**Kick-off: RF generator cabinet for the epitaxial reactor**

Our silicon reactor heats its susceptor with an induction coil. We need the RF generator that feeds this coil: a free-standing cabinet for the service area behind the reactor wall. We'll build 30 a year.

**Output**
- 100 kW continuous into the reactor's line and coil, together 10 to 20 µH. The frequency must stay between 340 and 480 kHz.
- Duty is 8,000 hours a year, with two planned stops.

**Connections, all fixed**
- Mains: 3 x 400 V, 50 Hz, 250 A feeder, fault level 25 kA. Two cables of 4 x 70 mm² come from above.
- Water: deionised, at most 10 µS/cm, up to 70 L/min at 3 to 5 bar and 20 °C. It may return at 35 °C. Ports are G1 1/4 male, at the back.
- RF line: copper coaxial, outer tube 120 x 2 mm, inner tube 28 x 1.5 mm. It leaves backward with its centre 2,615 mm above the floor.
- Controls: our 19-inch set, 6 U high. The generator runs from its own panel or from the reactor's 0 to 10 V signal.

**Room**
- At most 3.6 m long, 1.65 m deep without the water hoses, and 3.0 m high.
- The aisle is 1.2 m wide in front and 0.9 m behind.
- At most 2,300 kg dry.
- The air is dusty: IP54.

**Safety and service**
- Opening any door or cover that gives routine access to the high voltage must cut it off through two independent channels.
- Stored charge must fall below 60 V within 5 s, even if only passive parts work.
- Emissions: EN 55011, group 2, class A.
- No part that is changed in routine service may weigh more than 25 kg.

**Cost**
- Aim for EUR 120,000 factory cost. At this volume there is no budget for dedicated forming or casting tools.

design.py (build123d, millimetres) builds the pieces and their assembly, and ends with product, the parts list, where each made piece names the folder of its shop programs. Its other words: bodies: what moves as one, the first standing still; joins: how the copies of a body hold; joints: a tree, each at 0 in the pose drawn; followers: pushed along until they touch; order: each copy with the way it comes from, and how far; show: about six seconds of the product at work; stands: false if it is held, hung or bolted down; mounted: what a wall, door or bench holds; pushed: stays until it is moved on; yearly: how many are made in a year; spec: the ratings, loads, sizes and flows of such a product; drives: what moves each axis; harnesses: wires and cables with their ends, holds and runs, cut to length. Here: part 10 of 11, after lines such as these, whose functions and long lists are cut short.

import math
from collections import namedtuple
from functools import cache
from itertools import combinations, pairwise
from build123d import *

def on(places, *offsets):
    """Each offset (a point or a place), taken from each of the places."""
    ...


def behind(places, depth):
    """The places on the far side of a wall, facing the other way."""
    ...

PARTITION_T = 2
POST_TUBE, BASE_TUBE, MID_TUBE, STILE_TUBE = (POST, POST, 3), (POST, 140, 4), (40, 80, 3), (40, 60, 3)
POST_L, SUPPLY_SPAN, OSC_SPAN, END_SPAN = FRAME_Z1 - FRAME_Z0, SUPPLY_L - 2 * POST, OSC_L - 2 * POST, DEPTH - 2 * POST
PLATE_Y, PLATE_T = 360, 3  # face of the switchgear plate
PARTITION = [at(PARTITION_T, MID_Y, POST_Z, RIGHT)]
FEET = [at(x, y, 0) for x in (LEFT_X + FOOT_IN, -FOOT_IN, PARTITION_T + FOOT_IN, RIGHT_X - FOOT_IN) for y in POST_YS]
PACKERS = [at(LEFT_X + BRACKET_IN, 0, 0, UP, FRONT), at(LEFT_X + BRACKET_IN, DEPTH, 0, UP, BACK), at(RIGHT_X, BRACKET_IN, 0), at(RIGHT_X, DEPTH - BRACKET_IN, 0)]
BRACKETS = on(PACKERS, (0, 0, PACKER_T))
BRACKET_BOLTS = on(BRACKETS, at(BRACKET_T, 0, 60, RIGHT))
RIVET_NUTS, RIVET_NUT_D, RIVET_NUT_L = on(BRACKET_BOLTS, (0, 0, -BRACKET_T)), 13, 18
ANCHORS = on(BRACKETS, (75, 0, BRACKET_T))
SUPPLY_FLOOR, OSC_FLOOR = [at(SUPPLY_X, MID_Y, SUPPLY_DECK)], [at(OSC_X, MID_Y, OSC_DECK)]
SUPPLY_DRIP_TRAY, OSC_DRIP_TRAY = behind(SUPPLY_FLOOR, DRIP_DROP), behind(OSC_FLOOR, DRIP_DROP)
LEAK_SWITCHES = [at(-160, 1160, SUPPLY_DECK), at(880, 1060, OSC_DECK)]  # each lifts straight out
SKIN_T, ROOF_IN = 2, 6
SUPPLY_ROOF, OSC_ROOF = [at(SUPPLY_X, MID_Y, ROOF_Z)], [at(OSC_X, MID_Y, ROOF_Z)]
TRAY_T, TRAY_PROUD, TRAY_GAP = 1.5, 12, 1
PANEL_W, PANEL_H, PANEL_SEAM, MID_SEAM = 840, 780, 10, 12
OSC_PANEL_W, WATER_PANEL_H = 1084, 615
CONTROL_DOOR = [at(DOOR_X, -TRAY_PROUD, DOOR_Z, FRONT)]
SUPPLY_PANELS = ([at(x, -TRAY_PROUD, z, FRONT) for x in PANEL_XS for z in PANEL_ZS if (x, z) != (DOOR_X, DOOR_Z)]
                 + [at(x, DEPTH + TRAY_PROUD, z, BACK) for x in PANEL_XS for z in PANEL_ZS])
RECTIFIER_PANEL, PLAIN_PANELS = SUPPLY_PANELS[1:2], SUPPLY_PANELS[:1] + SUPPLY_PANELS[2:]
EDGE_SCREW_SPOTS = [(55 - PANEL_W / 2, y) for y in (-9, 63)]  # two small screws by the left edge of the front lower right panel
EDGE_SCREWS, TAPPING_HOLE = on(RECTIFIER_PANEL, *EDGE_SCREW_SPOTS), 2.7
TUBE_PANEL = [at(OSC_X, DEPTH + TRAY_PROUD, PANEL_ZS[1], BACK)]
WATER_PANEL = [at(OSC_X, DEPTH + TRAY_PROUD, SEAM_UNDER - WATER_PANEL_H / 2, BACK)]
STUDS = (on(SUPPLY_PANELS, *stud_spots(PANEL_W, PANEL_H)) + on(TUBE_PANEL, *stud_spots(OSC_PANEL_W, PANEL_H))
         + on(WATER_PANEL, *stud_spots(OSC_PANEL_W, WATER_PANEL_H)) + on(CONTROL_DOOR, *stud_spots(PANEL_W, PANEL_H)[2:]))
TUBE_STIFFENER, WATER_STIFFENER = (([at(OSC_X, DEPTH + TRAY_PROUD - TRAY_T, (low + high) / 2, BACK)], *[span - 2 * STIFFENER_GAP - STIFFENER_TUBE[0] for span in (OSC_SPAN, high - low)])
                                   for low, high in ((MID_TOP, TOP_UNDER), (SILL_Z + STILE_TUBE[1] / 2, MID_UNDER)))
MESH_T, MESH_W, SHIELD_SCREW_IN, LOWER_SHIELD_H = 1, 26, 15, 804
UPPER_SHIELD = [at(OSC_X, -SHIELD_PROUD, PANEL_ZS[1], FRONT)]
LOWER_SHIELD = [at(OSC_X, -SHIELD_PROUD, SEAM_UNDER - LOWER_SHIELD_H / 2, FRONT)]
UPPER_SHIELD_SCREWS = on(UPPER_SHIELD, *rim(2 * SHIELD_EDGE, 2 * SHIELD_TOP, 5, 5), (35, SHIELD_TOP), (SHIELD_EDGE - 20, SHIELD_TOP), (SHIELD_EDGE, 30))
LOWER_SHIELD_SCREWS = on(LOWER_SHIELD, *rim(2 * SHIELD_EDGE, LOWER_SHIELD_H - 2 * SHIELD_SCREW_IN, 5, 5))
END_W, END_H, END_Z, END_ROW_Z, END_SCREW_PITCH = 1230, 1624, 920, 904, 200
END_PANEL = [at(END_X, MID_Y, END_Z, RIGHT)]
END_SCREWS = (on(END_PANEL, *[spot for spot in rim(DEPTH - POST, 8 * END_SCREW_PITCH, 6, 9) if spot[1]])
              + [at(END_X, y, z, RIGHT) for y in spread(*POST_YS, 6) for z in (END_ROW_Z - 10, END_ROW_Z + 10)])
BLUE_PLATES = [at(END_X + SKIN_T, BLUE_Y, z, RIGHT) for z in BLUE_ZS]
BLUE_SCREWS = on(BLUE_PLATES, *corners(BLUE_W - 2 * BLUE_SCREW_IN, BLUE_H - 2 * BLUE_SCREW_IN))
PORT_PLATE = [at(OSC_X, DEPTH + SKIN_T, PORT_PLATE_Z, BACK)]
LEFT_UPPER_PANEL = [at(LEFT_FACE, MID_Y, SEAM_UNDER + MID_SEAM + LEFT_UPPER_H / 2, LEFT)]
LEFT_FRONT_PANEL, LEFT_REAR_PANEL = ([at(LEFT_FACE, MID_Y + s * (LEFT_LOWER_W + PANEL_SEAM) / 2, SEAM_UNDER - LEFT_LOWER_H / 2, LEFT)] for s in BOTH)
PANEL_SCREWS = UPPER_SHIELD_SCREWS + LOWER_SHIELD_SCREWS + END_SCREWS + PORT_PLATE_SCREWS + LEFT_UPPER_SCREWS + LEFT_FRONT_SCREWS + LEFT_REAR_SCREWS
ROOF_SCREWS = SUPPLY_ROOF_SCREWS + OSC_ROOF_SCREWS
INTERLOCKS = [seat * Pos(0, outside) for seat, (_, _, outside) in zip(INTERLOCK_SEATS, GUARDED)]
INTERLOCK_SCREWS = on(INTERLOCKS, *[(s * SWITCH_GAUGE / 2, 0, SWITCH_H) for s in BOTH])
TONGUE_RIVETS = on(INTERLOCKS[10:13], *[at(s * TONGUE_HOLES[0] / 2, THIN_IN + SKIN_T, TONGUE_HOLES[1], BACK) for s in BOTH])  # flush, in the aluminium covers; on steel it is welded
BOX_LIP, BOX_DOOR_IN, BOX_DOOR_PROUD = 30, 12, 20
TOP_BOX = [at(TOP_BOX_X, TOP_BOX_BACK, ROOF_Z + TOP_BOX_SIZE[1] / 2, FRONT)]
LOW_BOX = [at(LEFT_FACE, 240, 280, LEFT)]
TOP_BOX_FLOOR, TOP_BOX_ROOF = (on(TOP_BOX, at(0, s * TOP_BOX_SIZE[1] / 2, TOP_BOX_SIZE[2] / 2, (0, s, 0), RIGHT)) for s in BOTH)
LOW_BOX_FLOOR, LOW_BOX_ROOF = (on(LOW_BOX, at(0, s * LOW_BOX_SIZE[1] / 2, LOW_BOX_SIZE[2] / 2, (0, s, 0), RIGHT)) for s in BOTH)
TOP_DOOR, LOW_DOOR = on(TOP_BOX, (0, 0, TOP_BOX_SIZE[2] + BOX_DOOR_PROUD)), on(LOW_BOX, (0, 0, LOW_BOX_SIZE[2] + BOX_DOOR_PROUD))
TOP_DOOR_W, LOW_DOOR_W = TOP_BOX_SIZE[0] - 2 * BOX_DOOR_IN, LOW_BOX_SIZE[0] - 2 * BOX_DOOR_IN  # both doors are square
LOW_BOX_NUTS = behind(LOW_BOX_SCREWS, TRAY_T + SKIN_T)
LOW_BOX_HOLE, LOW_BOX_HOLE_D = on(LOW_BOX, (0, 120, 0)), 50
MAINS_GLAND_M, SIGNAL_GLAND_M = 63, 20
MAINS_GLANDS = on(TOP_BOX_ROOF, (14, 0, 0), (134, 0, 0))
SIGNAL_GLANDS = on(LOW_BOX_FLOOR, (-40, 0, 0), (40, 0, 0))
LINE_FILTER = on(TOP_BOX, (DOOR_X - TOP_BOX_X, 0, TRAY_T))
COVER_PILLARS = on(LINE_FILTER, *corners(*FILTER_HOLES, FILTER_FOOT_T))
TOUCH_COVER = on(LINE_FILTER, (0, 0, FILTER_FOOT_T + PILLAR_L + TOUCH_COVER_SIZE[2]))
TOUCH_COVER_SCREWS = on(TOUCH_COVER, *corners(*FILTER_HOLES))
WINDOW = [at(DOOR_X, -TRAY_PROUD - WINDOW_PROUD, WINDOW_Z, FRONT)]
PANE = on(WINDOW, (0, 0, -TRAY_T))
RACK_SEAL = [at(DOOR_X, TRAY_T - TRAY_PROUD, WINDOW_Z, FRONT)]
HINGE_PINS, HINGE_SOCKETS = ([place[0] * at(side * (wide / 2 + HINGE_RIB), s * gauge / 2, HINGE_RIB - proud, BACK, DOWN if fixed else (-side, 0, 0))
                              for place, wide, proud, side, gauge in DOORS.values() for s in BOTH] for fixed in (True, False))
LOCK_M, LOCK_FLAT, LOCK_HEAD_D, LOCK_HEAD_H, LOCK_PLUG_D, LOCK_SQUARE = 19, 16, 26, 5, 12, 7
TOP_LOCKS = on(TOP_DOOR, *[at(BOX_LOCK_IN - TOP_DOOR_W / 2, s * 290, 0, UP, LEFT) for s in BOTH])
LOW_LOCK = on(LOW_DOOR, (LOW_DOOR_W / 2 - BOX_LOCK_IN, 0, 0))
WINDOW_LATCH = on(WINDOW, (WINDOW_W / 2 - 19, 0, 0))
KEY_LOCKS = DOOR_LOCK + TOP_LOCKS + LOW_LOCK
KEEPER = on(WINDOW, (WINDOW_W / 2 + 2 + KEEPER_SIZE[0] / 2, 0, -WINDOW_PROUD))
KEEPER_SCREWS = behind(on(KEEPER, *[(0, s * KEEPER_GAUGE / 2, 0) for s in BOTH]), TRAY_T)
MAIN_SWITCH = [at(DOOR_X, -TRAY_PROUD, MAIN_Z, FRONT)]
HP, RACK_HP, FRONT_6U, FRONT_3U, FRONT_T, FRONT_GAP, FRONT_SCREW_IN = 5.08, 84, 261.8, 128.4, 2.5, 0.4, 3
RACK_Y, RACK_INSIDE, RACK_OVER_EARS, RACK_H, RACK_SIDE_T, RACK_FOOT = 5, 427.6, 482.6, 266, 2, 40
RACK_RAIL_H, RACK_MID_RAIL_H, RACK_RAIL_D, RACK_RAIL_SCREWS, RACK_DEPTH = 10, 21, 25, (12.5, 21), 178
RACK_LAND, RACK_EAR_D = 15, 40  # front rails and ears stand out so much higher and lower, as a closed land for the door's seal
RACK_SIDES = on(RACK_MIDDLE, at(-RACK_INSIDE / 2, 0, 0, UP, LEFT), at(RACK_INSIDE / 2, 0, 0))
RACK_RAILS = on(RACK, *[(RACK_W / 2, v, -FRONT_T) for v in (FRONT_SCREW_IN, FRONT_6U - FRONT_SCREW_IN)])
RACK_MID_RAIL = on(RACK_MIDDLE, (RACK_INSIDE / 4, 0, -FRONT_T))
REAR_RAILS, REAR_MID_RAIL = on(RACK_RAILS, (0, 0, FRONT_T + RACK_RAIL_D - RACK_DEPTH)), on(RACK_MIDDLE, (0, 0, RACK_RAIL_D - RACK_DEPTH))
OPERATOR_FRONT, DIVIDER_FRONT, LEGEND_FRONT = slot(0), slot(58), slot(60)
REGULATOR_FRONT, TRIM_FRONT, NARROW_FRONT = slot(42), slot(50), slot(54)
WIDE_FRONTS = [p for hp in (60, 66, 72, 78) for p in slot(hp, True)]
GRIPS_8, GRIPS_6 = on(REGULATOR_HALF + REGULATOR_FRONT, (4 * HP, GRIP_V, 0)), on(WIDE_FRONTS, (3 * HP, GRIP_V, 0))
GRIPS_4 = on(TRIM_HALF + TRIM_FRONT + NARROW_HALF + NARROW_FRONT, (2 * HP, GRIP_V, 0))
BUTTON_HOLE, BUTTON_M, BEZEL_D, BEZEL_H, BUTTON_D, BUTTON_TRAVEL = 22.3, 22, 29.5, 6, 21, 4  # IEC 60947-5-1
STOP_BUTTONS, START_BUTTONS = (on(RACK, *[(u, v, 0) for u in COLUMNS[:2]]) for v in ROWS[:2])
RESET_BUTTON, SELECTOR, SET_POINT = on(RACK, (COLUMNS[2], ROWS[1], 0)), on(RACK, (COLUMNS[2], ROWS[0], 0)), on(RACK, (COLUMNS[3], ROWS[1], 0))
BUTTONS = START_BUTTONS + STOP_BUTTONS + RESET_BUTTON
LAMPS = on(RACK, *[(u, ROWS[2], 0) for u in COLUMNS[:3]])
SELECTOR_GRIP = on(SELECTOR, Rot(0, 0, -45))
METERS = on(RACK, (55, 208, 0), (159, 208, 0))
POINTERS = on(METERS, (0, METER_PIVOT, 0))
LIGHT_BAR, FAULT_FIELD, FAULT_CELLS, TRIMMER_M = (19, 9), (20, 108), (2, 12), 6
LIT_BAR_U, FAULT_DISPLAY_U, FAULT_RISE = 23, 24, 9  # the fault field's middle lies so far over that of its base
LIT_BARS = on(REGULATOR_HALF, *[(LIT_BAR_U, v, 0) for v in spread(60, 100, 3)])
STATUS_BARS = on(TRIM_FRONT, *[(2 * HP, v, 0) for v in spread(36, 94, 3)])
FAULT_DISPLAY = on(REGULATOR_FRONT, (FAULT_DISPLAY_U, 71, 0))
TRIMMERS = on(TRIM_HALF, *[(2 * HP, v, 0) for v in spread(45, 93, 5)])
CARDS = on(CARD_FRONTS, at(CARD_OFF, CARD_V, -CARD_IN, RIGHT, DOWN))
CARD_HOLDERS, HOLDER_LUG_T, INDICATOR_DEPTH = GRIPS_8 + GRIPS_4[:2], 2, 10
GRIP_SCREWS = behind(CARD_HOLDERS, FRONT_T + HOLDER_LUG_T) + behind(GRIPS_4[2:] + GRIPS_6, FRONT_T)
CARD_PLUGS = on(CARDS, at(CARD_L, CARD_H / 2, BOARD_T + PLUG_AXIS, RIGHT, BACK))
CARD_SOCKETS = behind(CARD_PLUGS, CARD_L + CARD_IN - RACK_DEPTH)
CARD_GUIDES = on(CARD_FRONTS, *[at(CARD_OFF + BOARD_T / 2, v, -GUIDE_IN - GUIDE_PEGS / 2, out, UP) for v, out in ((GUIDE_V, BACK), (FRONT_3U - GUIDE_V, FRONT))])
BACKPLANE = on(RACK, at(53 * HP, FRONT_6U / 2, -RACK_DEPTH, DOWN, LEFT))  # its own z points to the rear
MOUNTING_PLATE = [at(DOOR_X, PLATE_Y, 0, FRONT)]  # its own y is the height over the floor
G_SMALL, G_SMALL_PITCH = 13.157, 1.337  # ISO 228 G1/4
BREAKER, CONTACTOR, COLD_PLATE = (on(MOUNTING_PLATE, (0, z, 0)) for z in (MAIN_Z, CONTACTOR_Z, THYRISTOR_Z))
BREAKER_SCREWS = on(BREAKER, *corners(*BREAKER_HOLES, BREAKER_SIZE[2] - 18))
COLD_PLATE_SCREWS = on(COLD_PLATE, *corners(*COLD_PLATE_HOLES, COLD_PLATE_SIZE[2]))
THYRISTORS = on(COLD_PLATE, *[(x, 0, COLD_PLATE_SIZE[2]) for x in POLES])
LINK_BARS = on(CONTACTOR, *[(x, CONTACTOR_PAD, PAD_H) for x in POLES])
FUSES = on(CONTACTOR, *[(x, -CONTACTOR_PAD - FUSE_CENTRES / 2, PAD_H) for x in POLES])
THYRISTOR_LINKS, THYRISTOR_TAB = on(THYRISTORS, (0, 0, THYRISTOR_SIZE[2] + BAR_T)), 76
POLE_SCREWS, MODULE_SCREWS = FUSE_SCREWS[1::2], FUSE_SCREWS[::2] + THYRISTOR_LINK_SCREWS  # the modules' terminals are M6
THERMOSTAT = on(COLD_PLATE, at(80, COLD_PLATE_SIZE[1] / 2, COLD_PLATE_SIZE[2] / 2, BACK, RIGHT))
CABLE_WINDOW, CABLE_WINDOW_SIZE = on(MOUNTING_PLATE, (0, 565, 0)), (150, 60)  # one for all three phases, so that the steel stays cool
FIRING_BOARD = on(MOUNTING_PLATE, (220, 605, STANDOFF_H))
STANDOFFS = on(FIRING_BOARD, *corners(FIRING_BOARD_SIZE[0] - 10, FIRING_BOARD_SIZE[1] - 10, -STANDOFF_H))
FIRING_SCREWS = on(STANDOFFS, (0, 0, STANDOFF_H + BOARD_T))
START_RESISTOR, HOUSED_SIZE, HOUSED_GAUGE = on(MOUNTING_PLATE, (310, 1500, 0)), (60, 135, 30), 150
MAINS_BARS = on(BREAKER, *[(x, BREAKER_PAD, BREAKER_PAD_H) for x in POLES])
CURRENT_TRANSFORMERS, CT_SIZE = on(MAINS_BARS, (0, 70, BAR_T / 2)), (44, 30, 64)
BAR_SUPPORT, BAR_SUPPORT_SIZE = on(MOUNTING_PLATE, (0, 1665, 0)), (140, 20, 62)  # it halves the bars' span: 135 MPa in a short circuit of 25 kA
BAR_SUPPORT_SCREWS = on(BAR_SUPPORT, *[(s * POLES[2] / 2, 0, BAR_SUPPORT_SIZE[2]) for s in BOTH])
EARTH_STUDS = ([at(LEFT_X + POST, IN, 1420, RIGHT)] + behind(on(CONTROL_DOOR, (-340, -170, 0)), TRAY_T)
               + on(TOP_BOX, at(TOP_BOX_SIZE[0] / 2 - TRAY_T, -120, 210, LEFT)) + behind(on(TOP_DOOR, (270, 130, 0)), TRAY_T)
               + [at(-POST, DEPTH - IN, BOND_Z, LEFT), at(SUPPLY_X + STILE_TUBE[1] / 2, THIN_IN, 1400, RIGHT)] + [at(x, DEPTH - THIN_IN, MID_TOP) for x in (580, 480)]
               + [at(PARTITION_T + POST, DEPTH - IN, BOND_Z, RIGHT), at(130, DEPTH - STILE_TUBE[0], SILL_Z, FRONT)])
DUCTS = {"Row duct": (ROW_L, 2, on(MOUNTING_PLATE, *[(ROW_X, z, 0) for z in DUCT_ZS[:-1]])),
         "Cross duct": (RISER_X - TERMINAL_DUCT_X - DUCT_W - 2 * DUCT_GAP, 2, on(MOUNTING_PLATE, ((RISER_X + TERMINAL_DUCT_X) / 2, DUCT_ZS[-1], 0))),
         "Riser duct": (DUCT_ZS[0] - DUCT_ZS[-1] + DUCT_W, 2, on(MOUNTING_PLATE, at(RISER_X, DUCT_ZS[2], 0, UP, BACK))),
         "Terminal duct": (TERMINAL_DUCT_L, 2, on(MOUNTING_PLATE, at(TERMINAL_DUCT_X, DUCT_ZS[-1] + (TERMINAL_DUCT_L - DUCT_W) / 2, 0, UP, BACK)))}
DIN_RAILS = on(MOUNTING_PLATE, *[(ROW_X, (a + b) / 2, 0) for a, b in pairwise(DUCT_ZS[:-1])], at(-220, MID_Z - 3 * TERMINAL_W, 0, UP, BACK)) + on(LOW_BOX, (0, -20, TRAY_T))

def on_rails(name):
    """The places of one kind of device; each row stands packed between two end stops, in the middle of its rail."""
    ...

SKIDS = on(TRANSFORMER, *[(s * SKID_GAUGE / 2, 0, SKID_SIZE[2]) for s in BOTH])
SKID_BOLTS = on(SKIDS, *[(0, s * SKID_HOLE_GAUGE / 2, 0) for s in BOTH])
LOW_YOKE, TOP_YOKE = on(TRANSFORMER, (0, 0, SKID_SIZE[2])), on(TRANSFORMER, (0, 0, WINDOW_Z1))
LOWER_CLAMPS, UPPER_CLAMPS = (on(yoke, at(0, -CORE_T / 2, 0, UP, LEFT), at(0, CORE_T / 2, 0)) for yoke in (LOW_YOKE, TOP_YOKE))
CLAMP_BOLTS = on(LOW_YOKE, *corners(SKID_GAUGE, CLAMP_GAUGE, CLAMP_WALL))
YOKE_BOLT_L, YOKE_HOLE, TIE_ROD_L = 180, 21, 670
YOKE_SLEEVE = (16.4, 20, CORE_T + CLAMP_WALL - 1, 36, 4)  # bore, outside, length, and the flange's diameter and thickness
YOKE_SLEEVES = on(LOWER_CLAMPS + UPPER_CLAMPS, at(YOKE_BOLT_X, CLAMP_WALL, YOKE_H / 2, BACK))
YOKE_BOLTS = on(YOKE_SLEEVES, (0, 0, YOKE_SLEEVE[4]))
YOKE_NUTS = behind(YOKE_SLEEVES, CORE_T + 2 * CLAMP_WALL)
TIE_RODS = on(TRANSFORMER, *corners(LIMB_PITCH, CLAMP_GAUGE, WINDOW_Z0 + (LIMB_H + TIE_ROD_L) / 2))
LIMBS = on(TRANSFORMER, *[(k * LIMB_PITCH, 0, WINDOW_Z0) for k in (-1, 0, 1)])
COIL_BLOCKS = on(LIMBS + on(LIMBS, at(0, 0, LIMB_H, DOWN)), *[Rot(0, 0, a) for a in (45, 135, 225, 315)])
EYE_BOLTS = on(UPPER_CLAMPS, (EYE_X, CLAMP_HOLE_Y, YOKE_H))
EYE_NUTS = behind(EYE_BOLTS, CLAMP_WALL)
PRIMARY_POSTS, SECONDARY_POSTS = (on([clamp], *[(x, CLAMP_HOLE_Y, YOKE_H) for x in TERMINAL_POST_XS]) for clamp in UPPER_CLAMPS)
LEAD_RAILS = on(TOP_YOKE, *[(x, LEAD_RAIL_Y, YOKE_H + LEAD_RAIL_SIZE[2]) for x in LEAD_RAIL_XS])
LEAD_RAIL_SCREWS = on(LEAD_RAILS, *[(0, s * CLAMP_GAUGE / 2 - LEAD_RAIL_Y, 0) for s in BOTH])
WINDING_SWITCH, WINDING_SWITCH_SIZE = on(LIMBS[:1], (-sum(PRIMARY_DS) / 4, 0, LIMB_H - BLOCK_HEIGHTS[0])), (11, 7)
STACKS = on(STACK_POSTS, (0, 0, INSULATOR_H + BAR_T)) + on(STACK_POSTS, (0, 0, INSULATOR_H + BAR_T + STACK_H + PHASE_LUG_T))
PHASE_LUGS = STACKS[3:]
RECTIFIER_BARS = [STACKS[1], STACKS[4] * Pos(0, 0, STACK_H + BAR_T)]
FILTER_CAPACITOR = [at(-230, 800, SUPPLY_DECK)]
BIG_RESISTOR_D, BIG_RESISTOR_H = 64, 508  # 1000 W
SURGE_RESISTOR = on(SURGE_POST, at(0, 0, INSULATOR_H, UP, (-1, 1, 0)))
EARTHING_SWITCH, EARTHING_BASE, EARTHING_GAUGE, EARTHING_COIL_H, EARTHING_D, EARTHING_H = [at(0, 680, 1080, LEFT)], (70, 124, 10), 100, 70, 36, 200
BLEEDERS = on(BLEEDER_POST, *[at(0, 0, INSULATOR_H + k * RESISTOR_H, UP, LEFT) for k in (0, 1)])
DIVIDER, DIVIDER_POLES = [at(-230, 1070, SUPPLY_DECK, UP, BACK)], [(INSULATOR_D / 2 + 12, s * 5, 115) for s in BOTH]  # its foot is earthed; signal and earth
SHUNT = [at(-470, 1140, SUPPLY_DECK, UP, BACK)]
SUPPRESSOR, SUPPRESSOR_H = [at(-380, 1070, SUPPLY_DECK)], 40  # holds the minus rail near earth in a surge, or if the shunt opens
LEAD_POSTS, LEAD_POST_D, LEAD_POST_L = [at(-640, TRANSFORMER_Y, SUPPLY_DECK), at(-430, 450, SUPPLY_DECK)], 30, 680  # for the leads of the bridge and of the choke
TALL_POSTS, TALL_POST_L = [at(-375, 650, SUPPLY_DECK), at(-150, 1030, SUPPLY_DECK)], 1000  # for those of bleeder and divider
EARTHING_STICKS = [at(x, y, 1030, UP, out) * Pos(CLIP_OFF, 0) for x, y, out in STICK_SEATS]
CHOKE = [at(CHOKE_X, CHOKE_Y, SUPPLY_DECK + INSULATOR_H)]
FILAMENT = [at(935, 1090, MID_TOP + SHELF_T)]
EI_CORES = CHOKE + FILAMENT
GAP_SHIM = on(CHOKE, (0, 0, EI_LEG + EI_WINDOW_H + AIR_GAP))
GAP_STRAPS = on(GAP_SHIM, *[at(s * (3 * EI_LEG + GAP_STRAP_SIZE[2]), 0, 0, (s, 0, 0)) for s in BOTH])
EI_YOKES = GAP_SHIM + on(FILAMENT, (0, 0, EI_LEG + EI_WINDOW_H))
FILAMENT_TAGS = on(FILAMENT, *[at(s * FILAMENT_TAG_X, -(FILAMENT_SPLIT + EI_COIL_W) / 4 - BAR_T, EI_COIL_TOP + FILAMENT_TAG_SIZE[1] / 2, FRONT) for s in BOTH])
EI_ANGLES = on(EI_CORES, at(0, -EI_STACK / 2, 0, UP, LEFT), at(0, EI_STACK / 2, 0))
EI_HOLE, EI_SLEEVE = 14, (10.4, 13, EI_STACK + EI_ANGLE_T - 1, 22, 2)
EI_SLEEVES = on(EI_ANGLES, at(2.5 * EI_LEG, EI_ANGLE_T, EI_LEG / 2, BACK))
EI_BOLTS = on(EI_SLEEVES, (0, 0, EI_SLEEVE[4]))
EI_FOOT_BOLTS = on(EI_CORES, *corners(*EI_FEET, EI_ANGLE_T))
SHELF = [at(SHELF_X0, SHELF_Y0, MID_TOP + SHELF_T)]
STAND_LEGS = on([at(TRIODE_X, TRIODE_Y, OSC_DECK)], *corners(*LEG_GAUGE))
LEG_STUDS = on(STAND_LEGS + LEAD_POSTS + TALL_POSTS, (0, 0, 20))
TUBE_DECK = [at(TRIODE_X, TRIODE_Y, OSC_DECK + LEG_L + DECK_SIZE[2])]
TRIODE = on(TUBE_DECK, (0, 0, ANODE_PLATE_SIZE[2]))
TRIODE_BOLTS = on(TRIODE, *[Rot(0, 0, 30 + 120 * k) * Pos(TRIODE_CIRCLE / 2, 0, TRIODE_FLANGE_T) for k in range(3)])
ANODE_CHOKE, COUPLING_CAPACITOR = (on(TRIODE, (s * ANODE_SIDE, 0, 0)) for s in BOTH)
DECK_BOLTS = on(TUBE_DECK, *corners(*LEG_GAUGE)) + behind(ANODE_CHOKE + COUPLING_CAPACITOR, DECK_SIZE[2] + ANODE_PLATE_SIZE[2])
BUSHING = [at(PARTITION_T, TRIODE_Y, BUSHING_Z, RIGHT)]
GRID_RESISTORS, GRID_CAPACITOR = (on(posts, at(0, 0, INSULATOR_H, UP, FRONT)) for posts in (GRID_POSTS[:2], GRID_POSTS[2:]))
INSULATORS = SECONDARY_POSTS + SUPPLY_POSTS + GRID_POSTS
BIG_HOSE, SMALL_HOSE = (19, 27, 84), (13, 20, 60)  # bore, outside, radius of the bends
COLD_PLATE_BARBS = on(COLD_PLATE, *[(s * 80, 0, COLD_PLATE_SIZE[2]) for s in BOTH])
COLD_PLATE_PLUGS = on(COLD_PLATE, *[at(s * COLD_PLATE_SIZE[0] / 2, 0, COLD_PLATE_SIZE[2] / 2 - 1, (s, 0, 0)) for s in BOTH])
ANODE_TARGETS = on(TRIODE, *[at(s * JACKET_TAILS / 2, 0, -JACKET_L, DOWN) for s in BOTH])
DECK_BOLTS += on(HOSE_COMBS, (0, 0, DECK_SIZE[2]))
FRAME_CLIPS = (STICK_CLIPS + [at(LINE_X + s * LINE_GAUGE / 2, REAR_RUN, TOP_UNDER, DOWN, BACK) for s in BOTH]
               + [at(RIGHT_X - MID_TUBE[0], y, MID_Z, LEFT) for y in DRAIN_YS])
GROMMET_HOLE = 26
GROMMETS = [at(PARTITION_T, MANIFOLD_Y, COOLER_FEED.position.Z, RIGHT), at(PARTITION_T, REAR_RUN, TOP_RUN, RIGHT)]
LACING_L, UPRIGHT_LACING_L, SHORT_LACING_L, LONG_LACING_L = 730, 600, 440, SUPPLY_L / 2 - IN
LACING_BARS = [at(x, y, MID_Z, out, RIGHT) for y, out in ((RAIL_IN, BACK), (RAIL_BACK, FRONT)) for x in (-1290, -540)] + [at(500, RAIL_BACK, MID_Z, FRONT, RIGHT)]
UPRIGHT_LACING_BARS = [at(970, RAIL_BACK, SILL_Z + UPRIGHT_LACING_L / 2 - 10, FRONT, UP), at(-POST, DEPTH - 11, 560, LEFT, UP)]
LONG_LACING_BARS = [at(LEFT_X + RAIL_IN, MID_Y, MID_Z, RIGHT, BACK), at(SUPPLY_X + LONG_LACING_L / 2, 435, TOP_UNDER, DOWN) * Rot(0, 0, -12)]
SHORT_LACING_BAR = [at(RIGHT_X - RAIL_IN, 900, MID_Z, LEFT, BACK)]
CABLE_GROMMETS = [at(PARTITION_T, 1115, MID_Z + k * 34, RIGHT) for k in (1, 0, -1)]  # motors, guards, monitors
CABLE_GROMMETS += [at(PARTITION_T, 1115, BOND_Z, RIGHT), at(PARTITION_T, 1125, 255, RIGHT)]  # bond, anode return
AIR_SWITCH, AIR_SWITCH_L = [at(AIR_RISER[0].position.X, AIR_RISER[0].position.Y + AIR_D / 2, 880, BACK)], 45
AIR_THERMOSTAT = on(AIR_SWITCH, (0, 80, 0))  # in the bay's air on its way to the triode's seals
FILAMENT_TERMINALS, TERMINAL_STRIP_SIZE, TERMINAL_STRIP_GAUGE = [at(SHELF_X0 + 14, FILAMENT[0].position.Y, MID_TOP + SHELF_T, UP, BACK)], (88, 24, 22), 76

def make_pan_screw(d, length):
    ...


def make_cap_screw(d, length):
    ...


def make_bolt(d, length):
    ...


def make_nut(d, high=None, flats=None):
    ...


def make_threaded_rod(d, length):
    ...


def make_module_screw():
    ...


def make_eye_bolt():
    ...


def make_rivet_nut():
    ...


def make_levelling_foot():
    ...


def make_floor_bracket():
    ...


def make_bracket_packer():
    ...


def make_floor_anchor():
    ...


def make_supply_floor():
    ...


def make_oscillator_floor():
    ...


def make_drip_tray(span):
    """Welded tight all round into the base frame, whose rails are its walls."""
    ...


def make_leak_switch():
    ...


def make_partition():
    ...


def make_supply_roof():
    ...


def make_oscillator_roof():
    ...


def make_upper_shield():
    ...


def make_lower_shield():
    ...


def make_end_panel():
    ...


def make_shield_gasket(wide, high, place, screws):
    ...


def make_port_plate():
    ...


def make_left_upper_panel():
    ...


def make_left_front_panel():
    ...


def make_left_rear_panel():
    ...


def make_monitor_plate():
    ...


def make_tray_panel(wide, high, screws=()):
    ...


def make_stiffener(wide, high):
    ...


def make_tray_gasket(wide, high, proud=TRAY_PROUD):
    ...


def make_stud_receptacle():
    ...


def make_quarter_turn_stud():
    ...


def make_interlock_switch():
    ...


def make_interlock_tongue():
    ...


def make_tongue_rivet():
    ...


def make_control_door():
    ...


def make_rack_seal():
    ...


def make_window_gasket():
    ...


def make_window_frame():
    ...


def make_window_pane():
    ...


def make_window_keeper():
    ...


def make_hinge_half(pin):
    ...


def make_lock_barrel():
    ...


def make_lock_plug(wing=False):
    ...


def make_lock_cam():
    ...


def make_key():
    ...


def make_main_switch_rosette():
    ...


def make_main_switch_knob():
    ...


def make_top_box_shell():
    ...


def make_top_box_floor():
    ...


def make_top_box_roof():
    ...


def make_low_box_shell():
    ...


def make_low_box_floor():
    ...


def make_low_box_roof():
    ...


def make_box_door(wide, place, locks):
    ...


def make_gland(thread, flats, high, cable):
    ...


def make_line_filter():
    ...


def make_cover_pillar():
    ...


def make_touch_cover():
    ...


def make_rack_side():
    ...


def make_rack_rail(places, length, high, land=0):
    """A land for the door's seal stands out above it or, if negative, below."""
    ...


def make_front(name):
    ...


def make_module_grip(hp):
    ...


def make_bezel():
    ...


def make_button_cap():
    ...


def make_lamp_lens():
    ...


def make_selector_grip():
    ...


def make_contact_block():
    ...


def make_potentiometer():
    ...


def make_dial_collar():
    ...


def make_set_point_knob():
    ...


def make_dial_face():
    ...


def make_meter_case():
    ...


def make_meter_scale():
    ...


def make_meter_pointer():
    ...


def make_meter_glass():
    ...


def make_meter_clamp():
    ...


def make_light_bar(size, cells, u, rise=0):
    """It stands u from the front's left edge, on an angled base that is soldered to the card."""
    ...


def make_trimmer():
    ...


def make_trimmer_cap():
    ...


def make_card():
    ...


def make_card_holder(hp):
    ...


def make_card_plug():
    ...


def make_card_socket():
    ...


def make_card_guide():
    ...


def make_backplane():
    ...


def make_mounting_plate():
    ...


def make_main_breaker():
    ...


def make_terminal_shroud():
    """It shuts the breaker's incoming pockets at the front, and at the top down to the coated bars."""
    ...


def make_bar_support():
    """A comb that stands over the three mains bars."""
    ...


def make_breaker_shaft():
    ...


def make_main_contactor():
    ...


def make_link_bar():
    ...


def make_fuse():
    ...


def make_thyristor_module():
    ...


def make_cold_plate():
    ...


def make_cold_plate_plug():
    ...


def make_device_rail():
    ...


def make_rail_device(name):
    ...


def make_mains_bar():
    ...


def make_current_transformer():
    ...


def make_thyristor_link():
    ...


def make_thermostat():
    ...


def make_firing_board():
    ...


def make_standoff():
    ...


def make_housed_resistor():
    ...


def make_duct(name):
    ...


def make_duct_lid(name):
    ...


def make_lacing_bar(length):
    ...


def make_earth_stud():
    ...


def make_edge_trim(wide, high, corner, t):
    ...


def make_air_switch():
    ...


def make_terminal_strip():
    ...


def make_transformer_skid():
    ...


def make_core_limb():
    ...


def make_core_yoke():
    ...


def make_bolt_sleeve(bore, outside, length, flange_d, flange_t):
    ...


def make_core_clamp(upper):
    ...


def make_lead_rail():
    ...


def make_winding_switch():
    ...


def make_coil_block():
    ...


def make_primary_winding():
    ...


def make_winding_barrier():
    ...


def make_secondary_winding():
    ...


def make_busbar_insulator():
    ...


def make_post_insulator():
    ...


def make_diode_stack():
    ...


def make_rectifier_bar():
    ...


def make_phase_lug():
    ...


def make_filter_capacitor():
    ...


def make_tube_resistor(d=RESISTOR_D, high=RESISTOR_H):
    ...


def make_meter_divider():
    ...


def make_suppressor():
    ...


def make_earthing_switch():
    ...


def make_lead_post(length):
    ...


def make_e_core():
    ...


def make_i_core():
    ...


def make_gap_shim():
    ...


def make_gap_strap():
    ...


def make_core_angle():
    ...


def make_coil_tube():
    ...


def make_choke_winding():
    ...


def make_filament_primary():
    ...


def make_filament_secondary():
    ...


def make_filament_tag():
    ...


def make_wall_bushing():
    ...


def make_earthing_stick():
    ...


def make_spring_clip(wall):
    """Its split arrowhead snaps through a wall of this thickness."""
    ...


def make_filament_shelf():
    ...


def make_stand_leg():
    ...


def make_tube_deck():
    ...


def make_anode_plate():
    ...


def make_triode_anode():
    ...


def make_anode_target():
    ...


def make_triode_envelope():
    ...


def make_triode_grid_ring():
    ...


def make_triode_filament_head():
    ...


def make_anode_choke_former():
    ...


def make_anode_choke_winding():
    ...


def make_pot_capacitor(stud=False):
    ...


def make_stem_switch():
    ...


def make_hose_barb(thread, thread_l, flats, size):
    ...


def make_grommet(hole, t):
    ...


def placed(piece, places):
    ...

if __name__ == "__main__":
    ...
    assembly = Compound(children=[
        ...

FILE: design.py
        *placed(make_levelling_foot(), FEET),  # Levelling foot
        *placed(make_bracket_packer(), PACKERS),  # Bracket packer
        *placed(make_floor_bracket(), BRACKETS),  # Floor bracket
        *placed(make_bolt(10, 25), BRACKET_BOLTS),  # Bracket bolt
        *placed(make_rivet_nut(), RIVET_NUTS),  # Rivet nut
        *placed(make_floor_anchor(), ANCHORS),  # Floor anchor
        *placed(make_supply_floor(), SUPPLY_FLOOR),  # Supply floor
        *placed(make_oscillator_floor(), OSC_FLOOR),  # Oscillator floor
        *placed(make_drip_tray(SUPPLY_SPAN), SUPPLY_DRIP_TRAY),  # Supply drip tray
        *placed(make_drip_tray(OSC_SPAN), OSC_DRIP_TRAY),  # Oscillator drip tray
        *placed(make_leak_switch(), LEAK_SWITCHES),  # Leak switch
        *placed(make_partition(), PARTITION),  # Partition
        *placed(make_supply_roof(), SUPPLY_ROOF),  # Supply roof
        *placed(make_oscillator_roof(), OSC_ROOF),  # Oscillator roof
        *placed(make_upper_shield(), UPPER_SHIELD),  # Upper shield
        *placed(make_lower_shield(), LOWER_SHIELD),  # Lower shield
        *placed(make_end_panel(), END_PANEL),  # End panel
        *placed(make_shield_gasket(OSC_PANEL_W, PANEL_H, UPPER_SHIELD, UPPER_SHIELD_SCREWS), UPPER_SHIELD),  # Upper shield gasket
        *placed(make_shield_gasket(OSC_PANEL_W, LOWER_SHIELD_H, LOWER_SHIELD, LOWER_SHIELD_SCREWS), LOWER_SHIELD),  # Lower shield gasket
        *placed(make_shield_gasket(END_W, END_H, END_PANEL, END_SCREWS), END_PANEL),  # End gasket
        *placed(make_monitor_plate(), BLUE_PLATES),  # Monitor plate
        *placed(make_pan_screw(3.5, 9.5), BLUE_SCREWS + EDGE_SCREWS),  # Monitor plate screw
        *placed(make_port_plate(), PORT_PLATE),  # Port plate
        *placed(make_left_upper_panel(), LEFT_UPPER_PANEL),  # Left upper panel
        *placed(make_left_front_panel(), LEFT_FRONT_PANEL),  # Left front panel
        *placed(make_left_rear_panel(), LEFT_REAR_PANEL),  # Left rear panel
        *placed(make_pan_screw(5, 10), PANEL_SCREWS + ROOF_SCREWS),  # Panel screw
        *placed(make_tray_panel(PANEL_W, PANEL_H), PLAIN_PANELS),  # Supply panel
        *placed(make_tray_panel(PANEL_W, PANEL_H, EDGE_SCREW_SPOTS), RECTIFIER_PANEL),  # Rectifier panel
        *placed(make_tray_panel(OSC_PANEL_W, PANEL_H), TUBE_PANEL),  # Tube panel
        *placed(make_tray_panel(OSC_PANEL_W, WATER_PANEL_H), WATER_PANEL),  # Water panel
        *placed(make_stiffener(*TUBE_STIFFENER[1:]), TUBE_STIFFENER[0]),  # Tube panel stiffener
        *placed(make_stiffener(*WATER_STIFFENER[1:]), WATER_STIFFENER[0]),  # Water panel stiffener
        *placed(make_tray_gasket(PANEL_W, PANEL_H), SUPPLY_PANELS + CONTROL_DOOR),  # Supply panel gasket
        *placed(make_tray_gasket(OSC_PANEL_W, PANEL_H), TUBE_PANEL),  # Tube panel gasket
        *placed(make_tray_gasket(OSC_PANEL_W, WATER_PANEL_H), WATER_PANEL),  # Water panel gasket
        *placed(make_quarter_turn_stud(), STUDS),  # Quarter turn stud
        *placed(make_stud_receptacle(), STUDS),  # Stud receptacle
        *placed(make_interlock_switch(), INTERLOCKS),  # Interlock switch
        *placed(make_interlock_tongue(), INTERLOCKS),  # Interlock tongue
        *placed(make_tongue_rivet(), TONGUE_RIVETS),  # Tongue rivet
        *placed(make_cap_screw(4, 30), INTERLOCK_SCREWS),  # Interlock screw
        *placed(make_control_door(), CONTROL_DOOR),  # Control door
        *placed(make_rack_seal(), RACK_SEAL),  # Rack seal
        *placed(make_window_frame(), WINDOW),  # Window frame
        *placed(make_window_gasket(), WINDOW),  # Window gasket
        *placed(make_window_pane(), PANE),  # Window pane
        *placed(make_window_keeper(), KEEPER),  # Window keeper
        *placed(make_pan_screw(4, 12), KEEPER_SCREWS),  # Keeper screw
        *placed(make_hinge_half(True), HINGE_PINS),  # Hinge pin
        *placed(make_hinge_half(False), HINGE_SOCKETS),  # Hinge socket
        *placed(make_lock_barrel(), KEY_LOCKS),  # Lock barrel
        *placed(make_lock_plug(), KEY_LOCKS),  # Lock plug
        *placed(make_lock_cam(), KEY_LOCKS),  # Lock cam
        *placed(make_nut(LOCK_M, 3, 22), behind(KEY_LOCKS, TRAY_T)),  # Lock nut
        *placed(make_key(), TOP_LOCKS[:1]),  # Key
        *placed(make_lock_barrel(), WINDOW_LATCH),  # Latch barrel
        *placed(make_lock_plug(True), WINDOW_LATCH),  # Latch wing
        *placed(make_lock_cam(), WINDOW_LATCH),  # Latch cam
        *placed(make_nut(LOCK_M, 3, 22), behind(WINDOW_LATCH, TRAY_T)),  # Latch nut
        *placed(make_main_switch_rosette(), MAIN_SWITCH),  # Main switch rosette
        *placed(make_main_switch_knob(), MAIN_SWITCH),  # Main switch knob
        *placed(make_nut(BUTTON_M, 5, 27), behind(MAIN_SWITCH, TRAY_T)),  # Main switch nut
        *placed(make_top_box_shell(), TOP_BOX),  # Top box shell
        *placed(make_top_box_floor(), TOP_BOX_FLOOR),  # Top box floor
        *placed(make_top_box_roof(), TOP_BOX_ROOF),  # Top box roof
        *placed(make_box_door(TOP_DOOR_W, TOP_DOOR, TOP_LOCKS), TOP_DOOR),  # Top box door
        *placed(make_tray_gasket(TOP_DOOR_W, TOP_DOOR_W, BOX_DOOR_PROUD), TOP_DOOR),  # Top box seal
        *placed(make_gland(MAINS_GLAND_M, 68, 43, 36), MAINS_GLANDS),  # Mains gland
        *placed(make_nut(MAINS_GLAND_M, 5, 70), behind(MAINS_GLANDS, TRAY_T)),  # Mains gland nut
        *placed(make_line_filter(), LINE_FILTER),  # Line filter
        *placed(make_cover_pillar(), COVER_PILLARS),  # Cover pillar
        *placed(make_touch_cover(), TOUCH_COVER),  # Touch cover
        *placed(make_pan_screw(6, 12), TOUCH_COVER_SCREWS),  # Touch cover screw
        *placed(make_low_box_shell(), LOW_BOX),  # Low box shell
        *placed(make_low_box_floor(), LOW_BOX_FLOOR),  # Low box floor
        *placed(make_low_box_roof(), LOW_BOX_ROOF),  # Low box roof
        *placed(make_box_door(LOW_DOOR_W, LOW_DOOR, LOW_LOCK), LOW_DOOR),  # Low box door
        *placed(make_tray_gasket(LOW_DOOR_W, LOW_DOOR_W, BOX_DOOR_PROUD), LOW_DOOR),  # Low box seal
        *placed(make_nut(6), LOW_BOX_NUTS),  # Low box nut
        *placed(make_gland(SIGNAL_GLAND_M, 24, 24, 7.4), SIGNAL_GLANDS),  # Signal gland
        *placed(make_nut(SIGNAL_GLAND_M, 3.5, 24), behind(SIGNAL_GLANDS, TRAY_T)),  # Signal gland nut
        *placed(make_rack_side(), RACK_SIDES),  # Rack side
        *placed(make_rack_rail(RACK_RAILS[:1], RACK_INSIDE, RACK_RAIL_H, -RACK_LAND), RACK_RAILS[:1]),  # Rack rail
        *placed(make_rack_rail(RACK_RAILS[1:], RACK_INSIDE, RACK_RAIL_H, RACK_LAND), RACK_RAILS[1:]),  # Rack top rail
        *placed(make_rack_rail(RACK_MID_RAIL, RACK_INSIDE / 2, RACK_MID_RAIL_H), RACK_MID_RAIL),  # Rack middle rail
        *placed(make_rack_rail(REAR_RAILS, RACK_INSIDE, RACK_RAIL_H), REAR_RAILS),  # Rack rear rail
        *placed(make_rack_rail(REAR_MID_RAIL, RACK_INSIDE, RACK_MID_RAIL_H), REAR_MID_RAIL),  # Rack rear middle rail
        *placed(make_front("Operator front"), OPERATOR_FRONT),  # Operator front
        *placed(make_front("Divider front"), DIVIDER_FRONT),  # Divider front
        *placed(make_front("Legend front"), LEGEND_FRONT),  # Legend front
        *placed(make_front("Regulator front"), REGULATOR_FRONT),  # Regulator front
        *placed(make_front("Trim front"), TRIM_FRONT),  # Trim front
        *placed(make_front("Narrow front"), NARROW_FRONT),  # Narrow front
        *placed(make_front("Wide front"), WIDE_FRONTS),  # Wide front
        *placed(make_module_grip(8), GRIPS_8),  # Broad grip
        *placed(make_module_grip(4), GRIPS_4),  # Narrow grip
        *placed(make_module_grip(6), GRIPS_6),  # Medium grip
        *placed(make_pan_screw(2.5, 10), GRIP_SCREWS),  # Grip screw
        *placed(make_bezel(), BUTTONS),  # Button bezel
        *placed(make_button_cap(), START_BUTTONS),  # Start button
        *placed(make_button_cap(), STOP_BUTTONS),  # Stop button
        *placed(make_button_cap(), RESET_BUTTON),  # Reset button
        *placed(make_contact_block(), BUTTONS),  # Button contacts
        *placed(make_bezel(), LAMPS),  # Lamp bezel
        *placed(make_lamp_lens(), LAMPS[::2]),  # Lamp lens
        *placed(make_lamp_lens(), LAMPS[1:2]),  # Clear lamp lens
        *placed(make_contact_block(), LAMPS),  # Lamp holder
        *placed(make_bezel(), SELECTOR),  # Selector bezel
        *placed(make_selector_grip(), SELECTOR_GRIP),  # Selector grip
        *placed(make_contact_block(), SELECTOR),  # Selector contacts
        *placed(make_potentiometer(), SET_POINT),  # Potentiometer
        *placed(make_dial_collar(), SET_POINT),  # Dial collar
        *placed(make_set_point_knob(), SET_POINT),  # Set point knob
        *placed(make_dial_face(), SET_POINT),  # Dial face
        *placed(make_meter_case(), METERS),  # Meter case
        *placed(make_meter_scale(), METERS),  # Meter scale
        *placed(make_meter_pointer(), POINTERS),  # Meter pointer
        *placed(make_meter_glass(), METERS),  # Meter glass
        *placed(make_meter_clamp(), METERS),  # Meter clamp
        *placed(make_light_bar(LIGHT_BAR, (2, 1), LIT_BAR_U), LIT_BARS),  # Lit light bar
        *placed(make_light_bar(LIGHT_BAR[::-1], (1, 2), 2 * HP), STATUS_BARS[1:2]),  # Lit status bar
        *placed(make_light_bar(LIGHT_BAR[::-1], (1, 2), 2 * HP), STATUS_BARS[::2]),  # Dark light bar
        *placed(make_light_bar(FAULT_FIELD, FAULT_CELLS, FAULT_DISPLAY_U, FAULT_RISE), FAULT_DISPLAY),  # Fault display
        *placed(make_trimmer(), TRIMMERS),  # Trimmer
        *placed(make_trimmer_cap(), TRIMMERS),  # Trimmer cap
        *placed(make_card(), CARDS[:1]),  # Regulator card
        *placed(make_card(), CARDS[1:2]),  # Fault card
        *placed(make_card(), CARDS[2:3]),  # Trim card
        *placed(make_card(), CARDS[3:]),  # Status card
        *placed(make_card_holder(8), CARD_HOLDERS[:2]),  # Broad card holder
        *placed(make_card_holder(4), CARD_HOLDERS[2:]),  # Narrow card holder
        *placed(make_card_plug(), CARD_PLUGS),  # Card plug
        *placed(make_card_socket(), CARD_SOCKETS),  # Card socket
        *placed(make_card_guide(), CARD_GUIDES),  # Card guide
        *placed(make_backplane(), BACKPLANE),  # Backplane
        *placed(make_mounting_plate(), MOUNTING_PLATE),  # Mounting plate
        *placed(make_main_breaker(), BREAKER),  # Main breaker
        *placed(make_terminal_shroud(), BREAKER),  # Terminal shroud
        *placed(make_breaker_shaft(), BREAKER),  # Breaker shaft
        *placed(make_cap_screw(5, 100), BREAKER_SCREWS),  # Breaker screw
        *placed(make_main_contactor(), CONTACTOR),  # Main contactor
        *placed(make_link_bar(), LINK_BARS),  # Link bar
        *placed(make_cold_plate(), COLD_PLATE),  # Cold plate
        *placed(make_cap_screw(6, 25), COLD_PLATE_SCREWS),  # Cold plate screw
        *placed(make_cold_plate_plug(), COLD_PLATE_PLUGS),  # Cold plate plug
        *placed(make_hose_barb(G_SMALL, 6, 19, SMALL_HOSE), COLD_PLATE_BARBS),  # Cold plate barb
        *placed(make_thyristor_module(), THYRISTORS),  # Thyristor module
        *placed(make_fuse(), FUSES),  # Fuse
        *placed(make_cap_screw(8, 16), POLE_SCREWS),  # Pole screw
        *placed(make_module_screw(), MODULE_SCREWS),  # Module screw
        *placed(make_thyristor_link(), THYRISTOR_LINKS),  # Thyristor link
        *placed(make_thermostat(), THERMOSTAT),  # Thermostat
        *placed(make_firing_board(), FIRING_BOARD),  # Firing board
        *placed(make_standoff(), STANDOFFS),  # Standoff
        *placed(make_pan_screw(3, 6), FIRING_SCREWS),  # Firing board screw
        *placed(make_housed_resistor(), START_RESISTOR),  # Start resistor
        *placed(make_mains_bar(), MAINS_BARS),  # Mains bar
        *placed(make_bar_support(), BAR_SUPPORT),  # Bar support
        *placed(make_cap_screw(6, 70), BAR_SUPPORT_SCREWS),  # Bar support screw
        *placed(make_current_transformer(), CURRENT_TRANSFORMERS),  # Current transformer
        *placed(make_device_rail(), DIN_RAILS),  # Device rail
        *placed(make_rail_device("Two-pole breaker"), on_rails("Two-pole breaker")),  # Two-pole breaker
        *placed(make_rail_device("Fuse holder"), on_rails("Fuse holder")),  # Fuse holder
        *placed(make_rail_device("Blower breaker"), on_rails("Blower breaker")),  # Blower breaker

        *placed(make_rail_device("Fan breaker"), on_rails("Fan breaker")),  # Fan breaker
        *placed(make_rail_device("Filament relay"), on_rails("Filament relay")),  # Filament relay
        *placed(make_rail_device("Small contactor"), on_rails("Small contactor")),  # Small contactor
        *placed(make_rail_device("Control supply"), on_rails("Control supply")),  # Control supply
        *placed(make_rail_device("Safety relay"), on_rails("Safety relay")),  # Safety relay
        *placed(make_rail_device("Rail terminals"), on_rails("Rail terminals")),  # Rail terminals
        *placed(make_rail_device("Loop terminals"), on_rails("Loop terminals")),  # Loop terminals
        *placed(make_rail_device("Motor terminals"), on_rails("Motor terminals")),  # Motor terminals
        *placed(make_rail_device("End stop"), on_rails("End stop")),  # End stop
        *placed(make_duct("Row duct"), DUCTS["Row duct"][2]),  # Row duct
        *placed(make_duct_lid("Row duct"), DUCTS["Row duct"][2]),  # Row duct lid
        *placed(make_duct("Cross duct"), DUCTS["Cross duct"][2]),  # Cross duct
        *placed(make_duct_lid("Cross duct"), DUCTS["Cross duct"][2]),  # Cross duct lid
        *placed(make_duct("Riser duct"), DUCTS["Riser duct"][2]),  # Riser duct
        *placed(make_duct_lid("Riser duct"), DUCTS["Riser duct"][2]),  # Riser duct lid
        *placed(make_duct("Terminal duct"), DUCTS["Terminal duct"][2]),  # Terminal duct
        *placed(make_duct_lid("Terminal duct"), DUCTS["Terminal duct"][2]),  # Terminal duct lid
        *placed(make_lacing_bar(LACING_L), LACING_BARS),  # Lacing bar
        *placed(make_lacing_bar(LONG_LACING_L), LONG_LACING_BARS),  # Long lacing bar
        *placed(make_lacing_bar(UPRIGHT_LACING_L), UPRIGHT_LACING_BARS),  # Upright lacing bar
        *placed(make_lacing_bar(SHORT_LACING_L), SHORT_LACING_BAR),  # Short lacing bar
        *placed(make_grommet(GROMMET_HOLE, PARTITION_T), CABLE_GROMMETS + GROMMETS),  # Cable grommet
        *placed(make_grommet(LOW_BOX_HOLE_D, TRAY_T + SKIN_T), on(LOW_BOX_HOLE, (0, 0, TRAY_T))),  # Low box grommet
        *placed(make_edge_trim(*CABLE_WINDOW_SIZE, 20, PLATE_T), CABLE_WINDOW),  # Edge trim
        *placed(make_earth_stud(), EARTH_STUDS),  # Earth stud
        *placed(make_air_switch(), AIR_SWITCH),  # Air switch
        *placed(make_stem_switch(), AIR_THERMOSTAT),  # Air thermostat
        *placed(make_terminal_strip(), FILAMENT_TERMINALS),  # Filament terminals
        *placed(make_transformer_skid(), SKIDS),  # Transformer skid
        *placed(make_bolt(12, 35), SKID_BOLTS),  # Skid bolt
        *placed(make_core_limb(), LIMBS),  # Core limb
        *placed(make_core_yoke(), LOW_YOKE + TOP_YOKE),  # Core yoke
        *placed(make_core_clamp(False), LOWER_CLAMPS),  # Lower clamp
        *placed(make_core_clamp(True), UPPER_CLAMPS),  # Upper clamp
        *placed(make_bolt(12, 25), CLAMP_BOLTS),  # Clamp bolt
        *placed(make_bolt(16, YOKE_BOLT_L), YOKE_BOLTS),  # Yoke bolt
        *placed(make_bolt_sleeve(*YOKE_SLEEVE), YOKE_SLEEVES),  # Yoke sleeve
        *placed(make_nut(16), YOKE_NUTS + EYE_NUTS),  # Yoke nut
        *placed(make_threaded_rod(12, TIE_ROD_L), TIE_RODS),  # Tie rod
        *placed(make_coil_block(), COIL_BLOCKS),  # Coil block
        *placed(make_primary_winding(), LIMBS),  # Primary winding
        *placed(make_winding_barrier(), LIMBS),  # Winding barrier
        *placed(make_secondary_winding(), LIMBS),  # Secondary winding
        *placed(make_winding_switch(), WINDING_SWITCH),  # Winding switch
        *placed(make_eye_bolt(), EYE_BOLTS),  # Eye bolt
        *placed(make_lead_rail(), LEAD_RAILS),  # Lead rail
        *placed(make_cap_screw(6, 50), LEAD_RAIL_SCREWS),  # Lead rail screw
        *placed(make_busbar_insulator(), PRIMARY_POSTS),  # Busbar insulator
        *placed(make_post_insulator(), INSULATORS),  # Post insulator
        *placed(make_diode_stack(), STACKS),  # Diode stack
        *placed(make_rectifier_bar(), RECTIFIER_BARS),  # Rectifier bar
        *placed(make_phase_lug(), PHASE_LUGS),  # Phase lug
        *placed(make_filter_capacitor(), FILTER_CAPACITOR),  # Filter capacitor
        *placed(make_tube_resistor(), BLEEDERS),  # Bleeder resistor
        *placed(make_tube_resistor(BIG_RESISTOR_D, BIG_RESISTOR_H), SURGE_RESISTOR),  # Surge resistor
        *placed(make_meter_divider(), DIVIDER),  # Meter divider
        *placed(make_housed_resistor(), SHUNT),  # Shunt
        *placed(make_suppressor(), SUPPRESSOR),  # Suppressor
        *placed(make_earthing_switch(), EARTHING_SWITCH),  # Earthing switch
        *placed(make_lead_post(LEAD_POST_L), LEAD_POSTS),  # Lead post
        *placed(make_lead_post(TALL_POST_L), TALL_POSTS),  # Tall lead post
        *placed(make_e_core(), EI_CORES),  # E core
        *placed(make_i_core(), EI_YOKES),  # I core
        *placed(make_gap_shim(), GAP_SHIM),  # Gap shim
        *placed(make_gap_strap(), GAP_STRAPS),  # Gap strap
        *placed(make_core_angle(), EI_ANGLES),  # Core angle
        *placed(make_bolt(10, 120), EI_BOLTS),  # Core bolt
        *placed(make_bolt_sleeve(*EI_SLEEVE), EI_SLEEVES),  # Core sleeve
        *placed(make_cap_screw(10, 16), EI_FOOT_BOLTS),  # Core foot bolt
        *placed(make_coil_tube(), EI_CORES),  # Coil tube
        *placed(make_choke_winding(), CHOKE),  # Choke winding
        *placed(make_wall_bushing(), BUSHING),  # Wall bushing
        *placed(make_earthing_stick(), EARTHING_STICKS),  # Earthing stick
        *placed(make_spring_clip(POST_TUBE[2]), FRAME_CLIPS),  # Frame clip
        *placed(make_filament_shelf(), SHELF),  # Filament shelf
        *placed(make_filament_primary(), FILAMENT),  # Filament primary
        *placed(make_filament_secondary(), FILAMENT),  # Filament secondary
        *placed(make_filament_tag(), FILAMENT_TAGS),  # Filament tag
        *placed(make_stand_leg(), STAND_LEGS),  # Stand leg
        *placed(make_threaded_rod(10, 30), LEG_STUDS),  # Leg stud
        *placed(make_tube_deck(), TUBE_DECK),  # Tube deck
        *placed(make_bolt(10, 40), DECK_BOLTS),  # Deck bolt
        *placed(make_anode_plate(), TRIODE),  # Anode plate
        *placed(make_triode_anode(), TRIODE),  # Triode anode
        *placed(make_anode_target(), ANODE_TARGETS),  # Anode target
        *placed(make_triode_envelope(), TRIODE),  # Triode envelope
        *placed(make_triode_grid_ring(), TRIODE),  # Triode grid ring
        *placed(make_triode_filament_head(), TRIODE),  # Triode filament head
        *placed(make_cap_screw(8, 30), TRIODE_BOLTS),  # Triode bolt
        *placed(make_anode_choke_former(), ANODE_CHOKE),  # Anode choke former
        *placed(make_anode_choke_winding(), ANODE_CHOKE),  # Anode choke winding
        *placed(make_pot_capacitor(), COUPLING_CAPACITOR),  # Coupling capacitor
        *placed(make_pot_capacitor(True), GRID_CAPACITOR),  # Grid capacitor
        *placed(make_tube_resistor(BIG_RESISTOR_D, BIG_RESISTOR_H), GRID_RESISTORS),  # Grid resistor
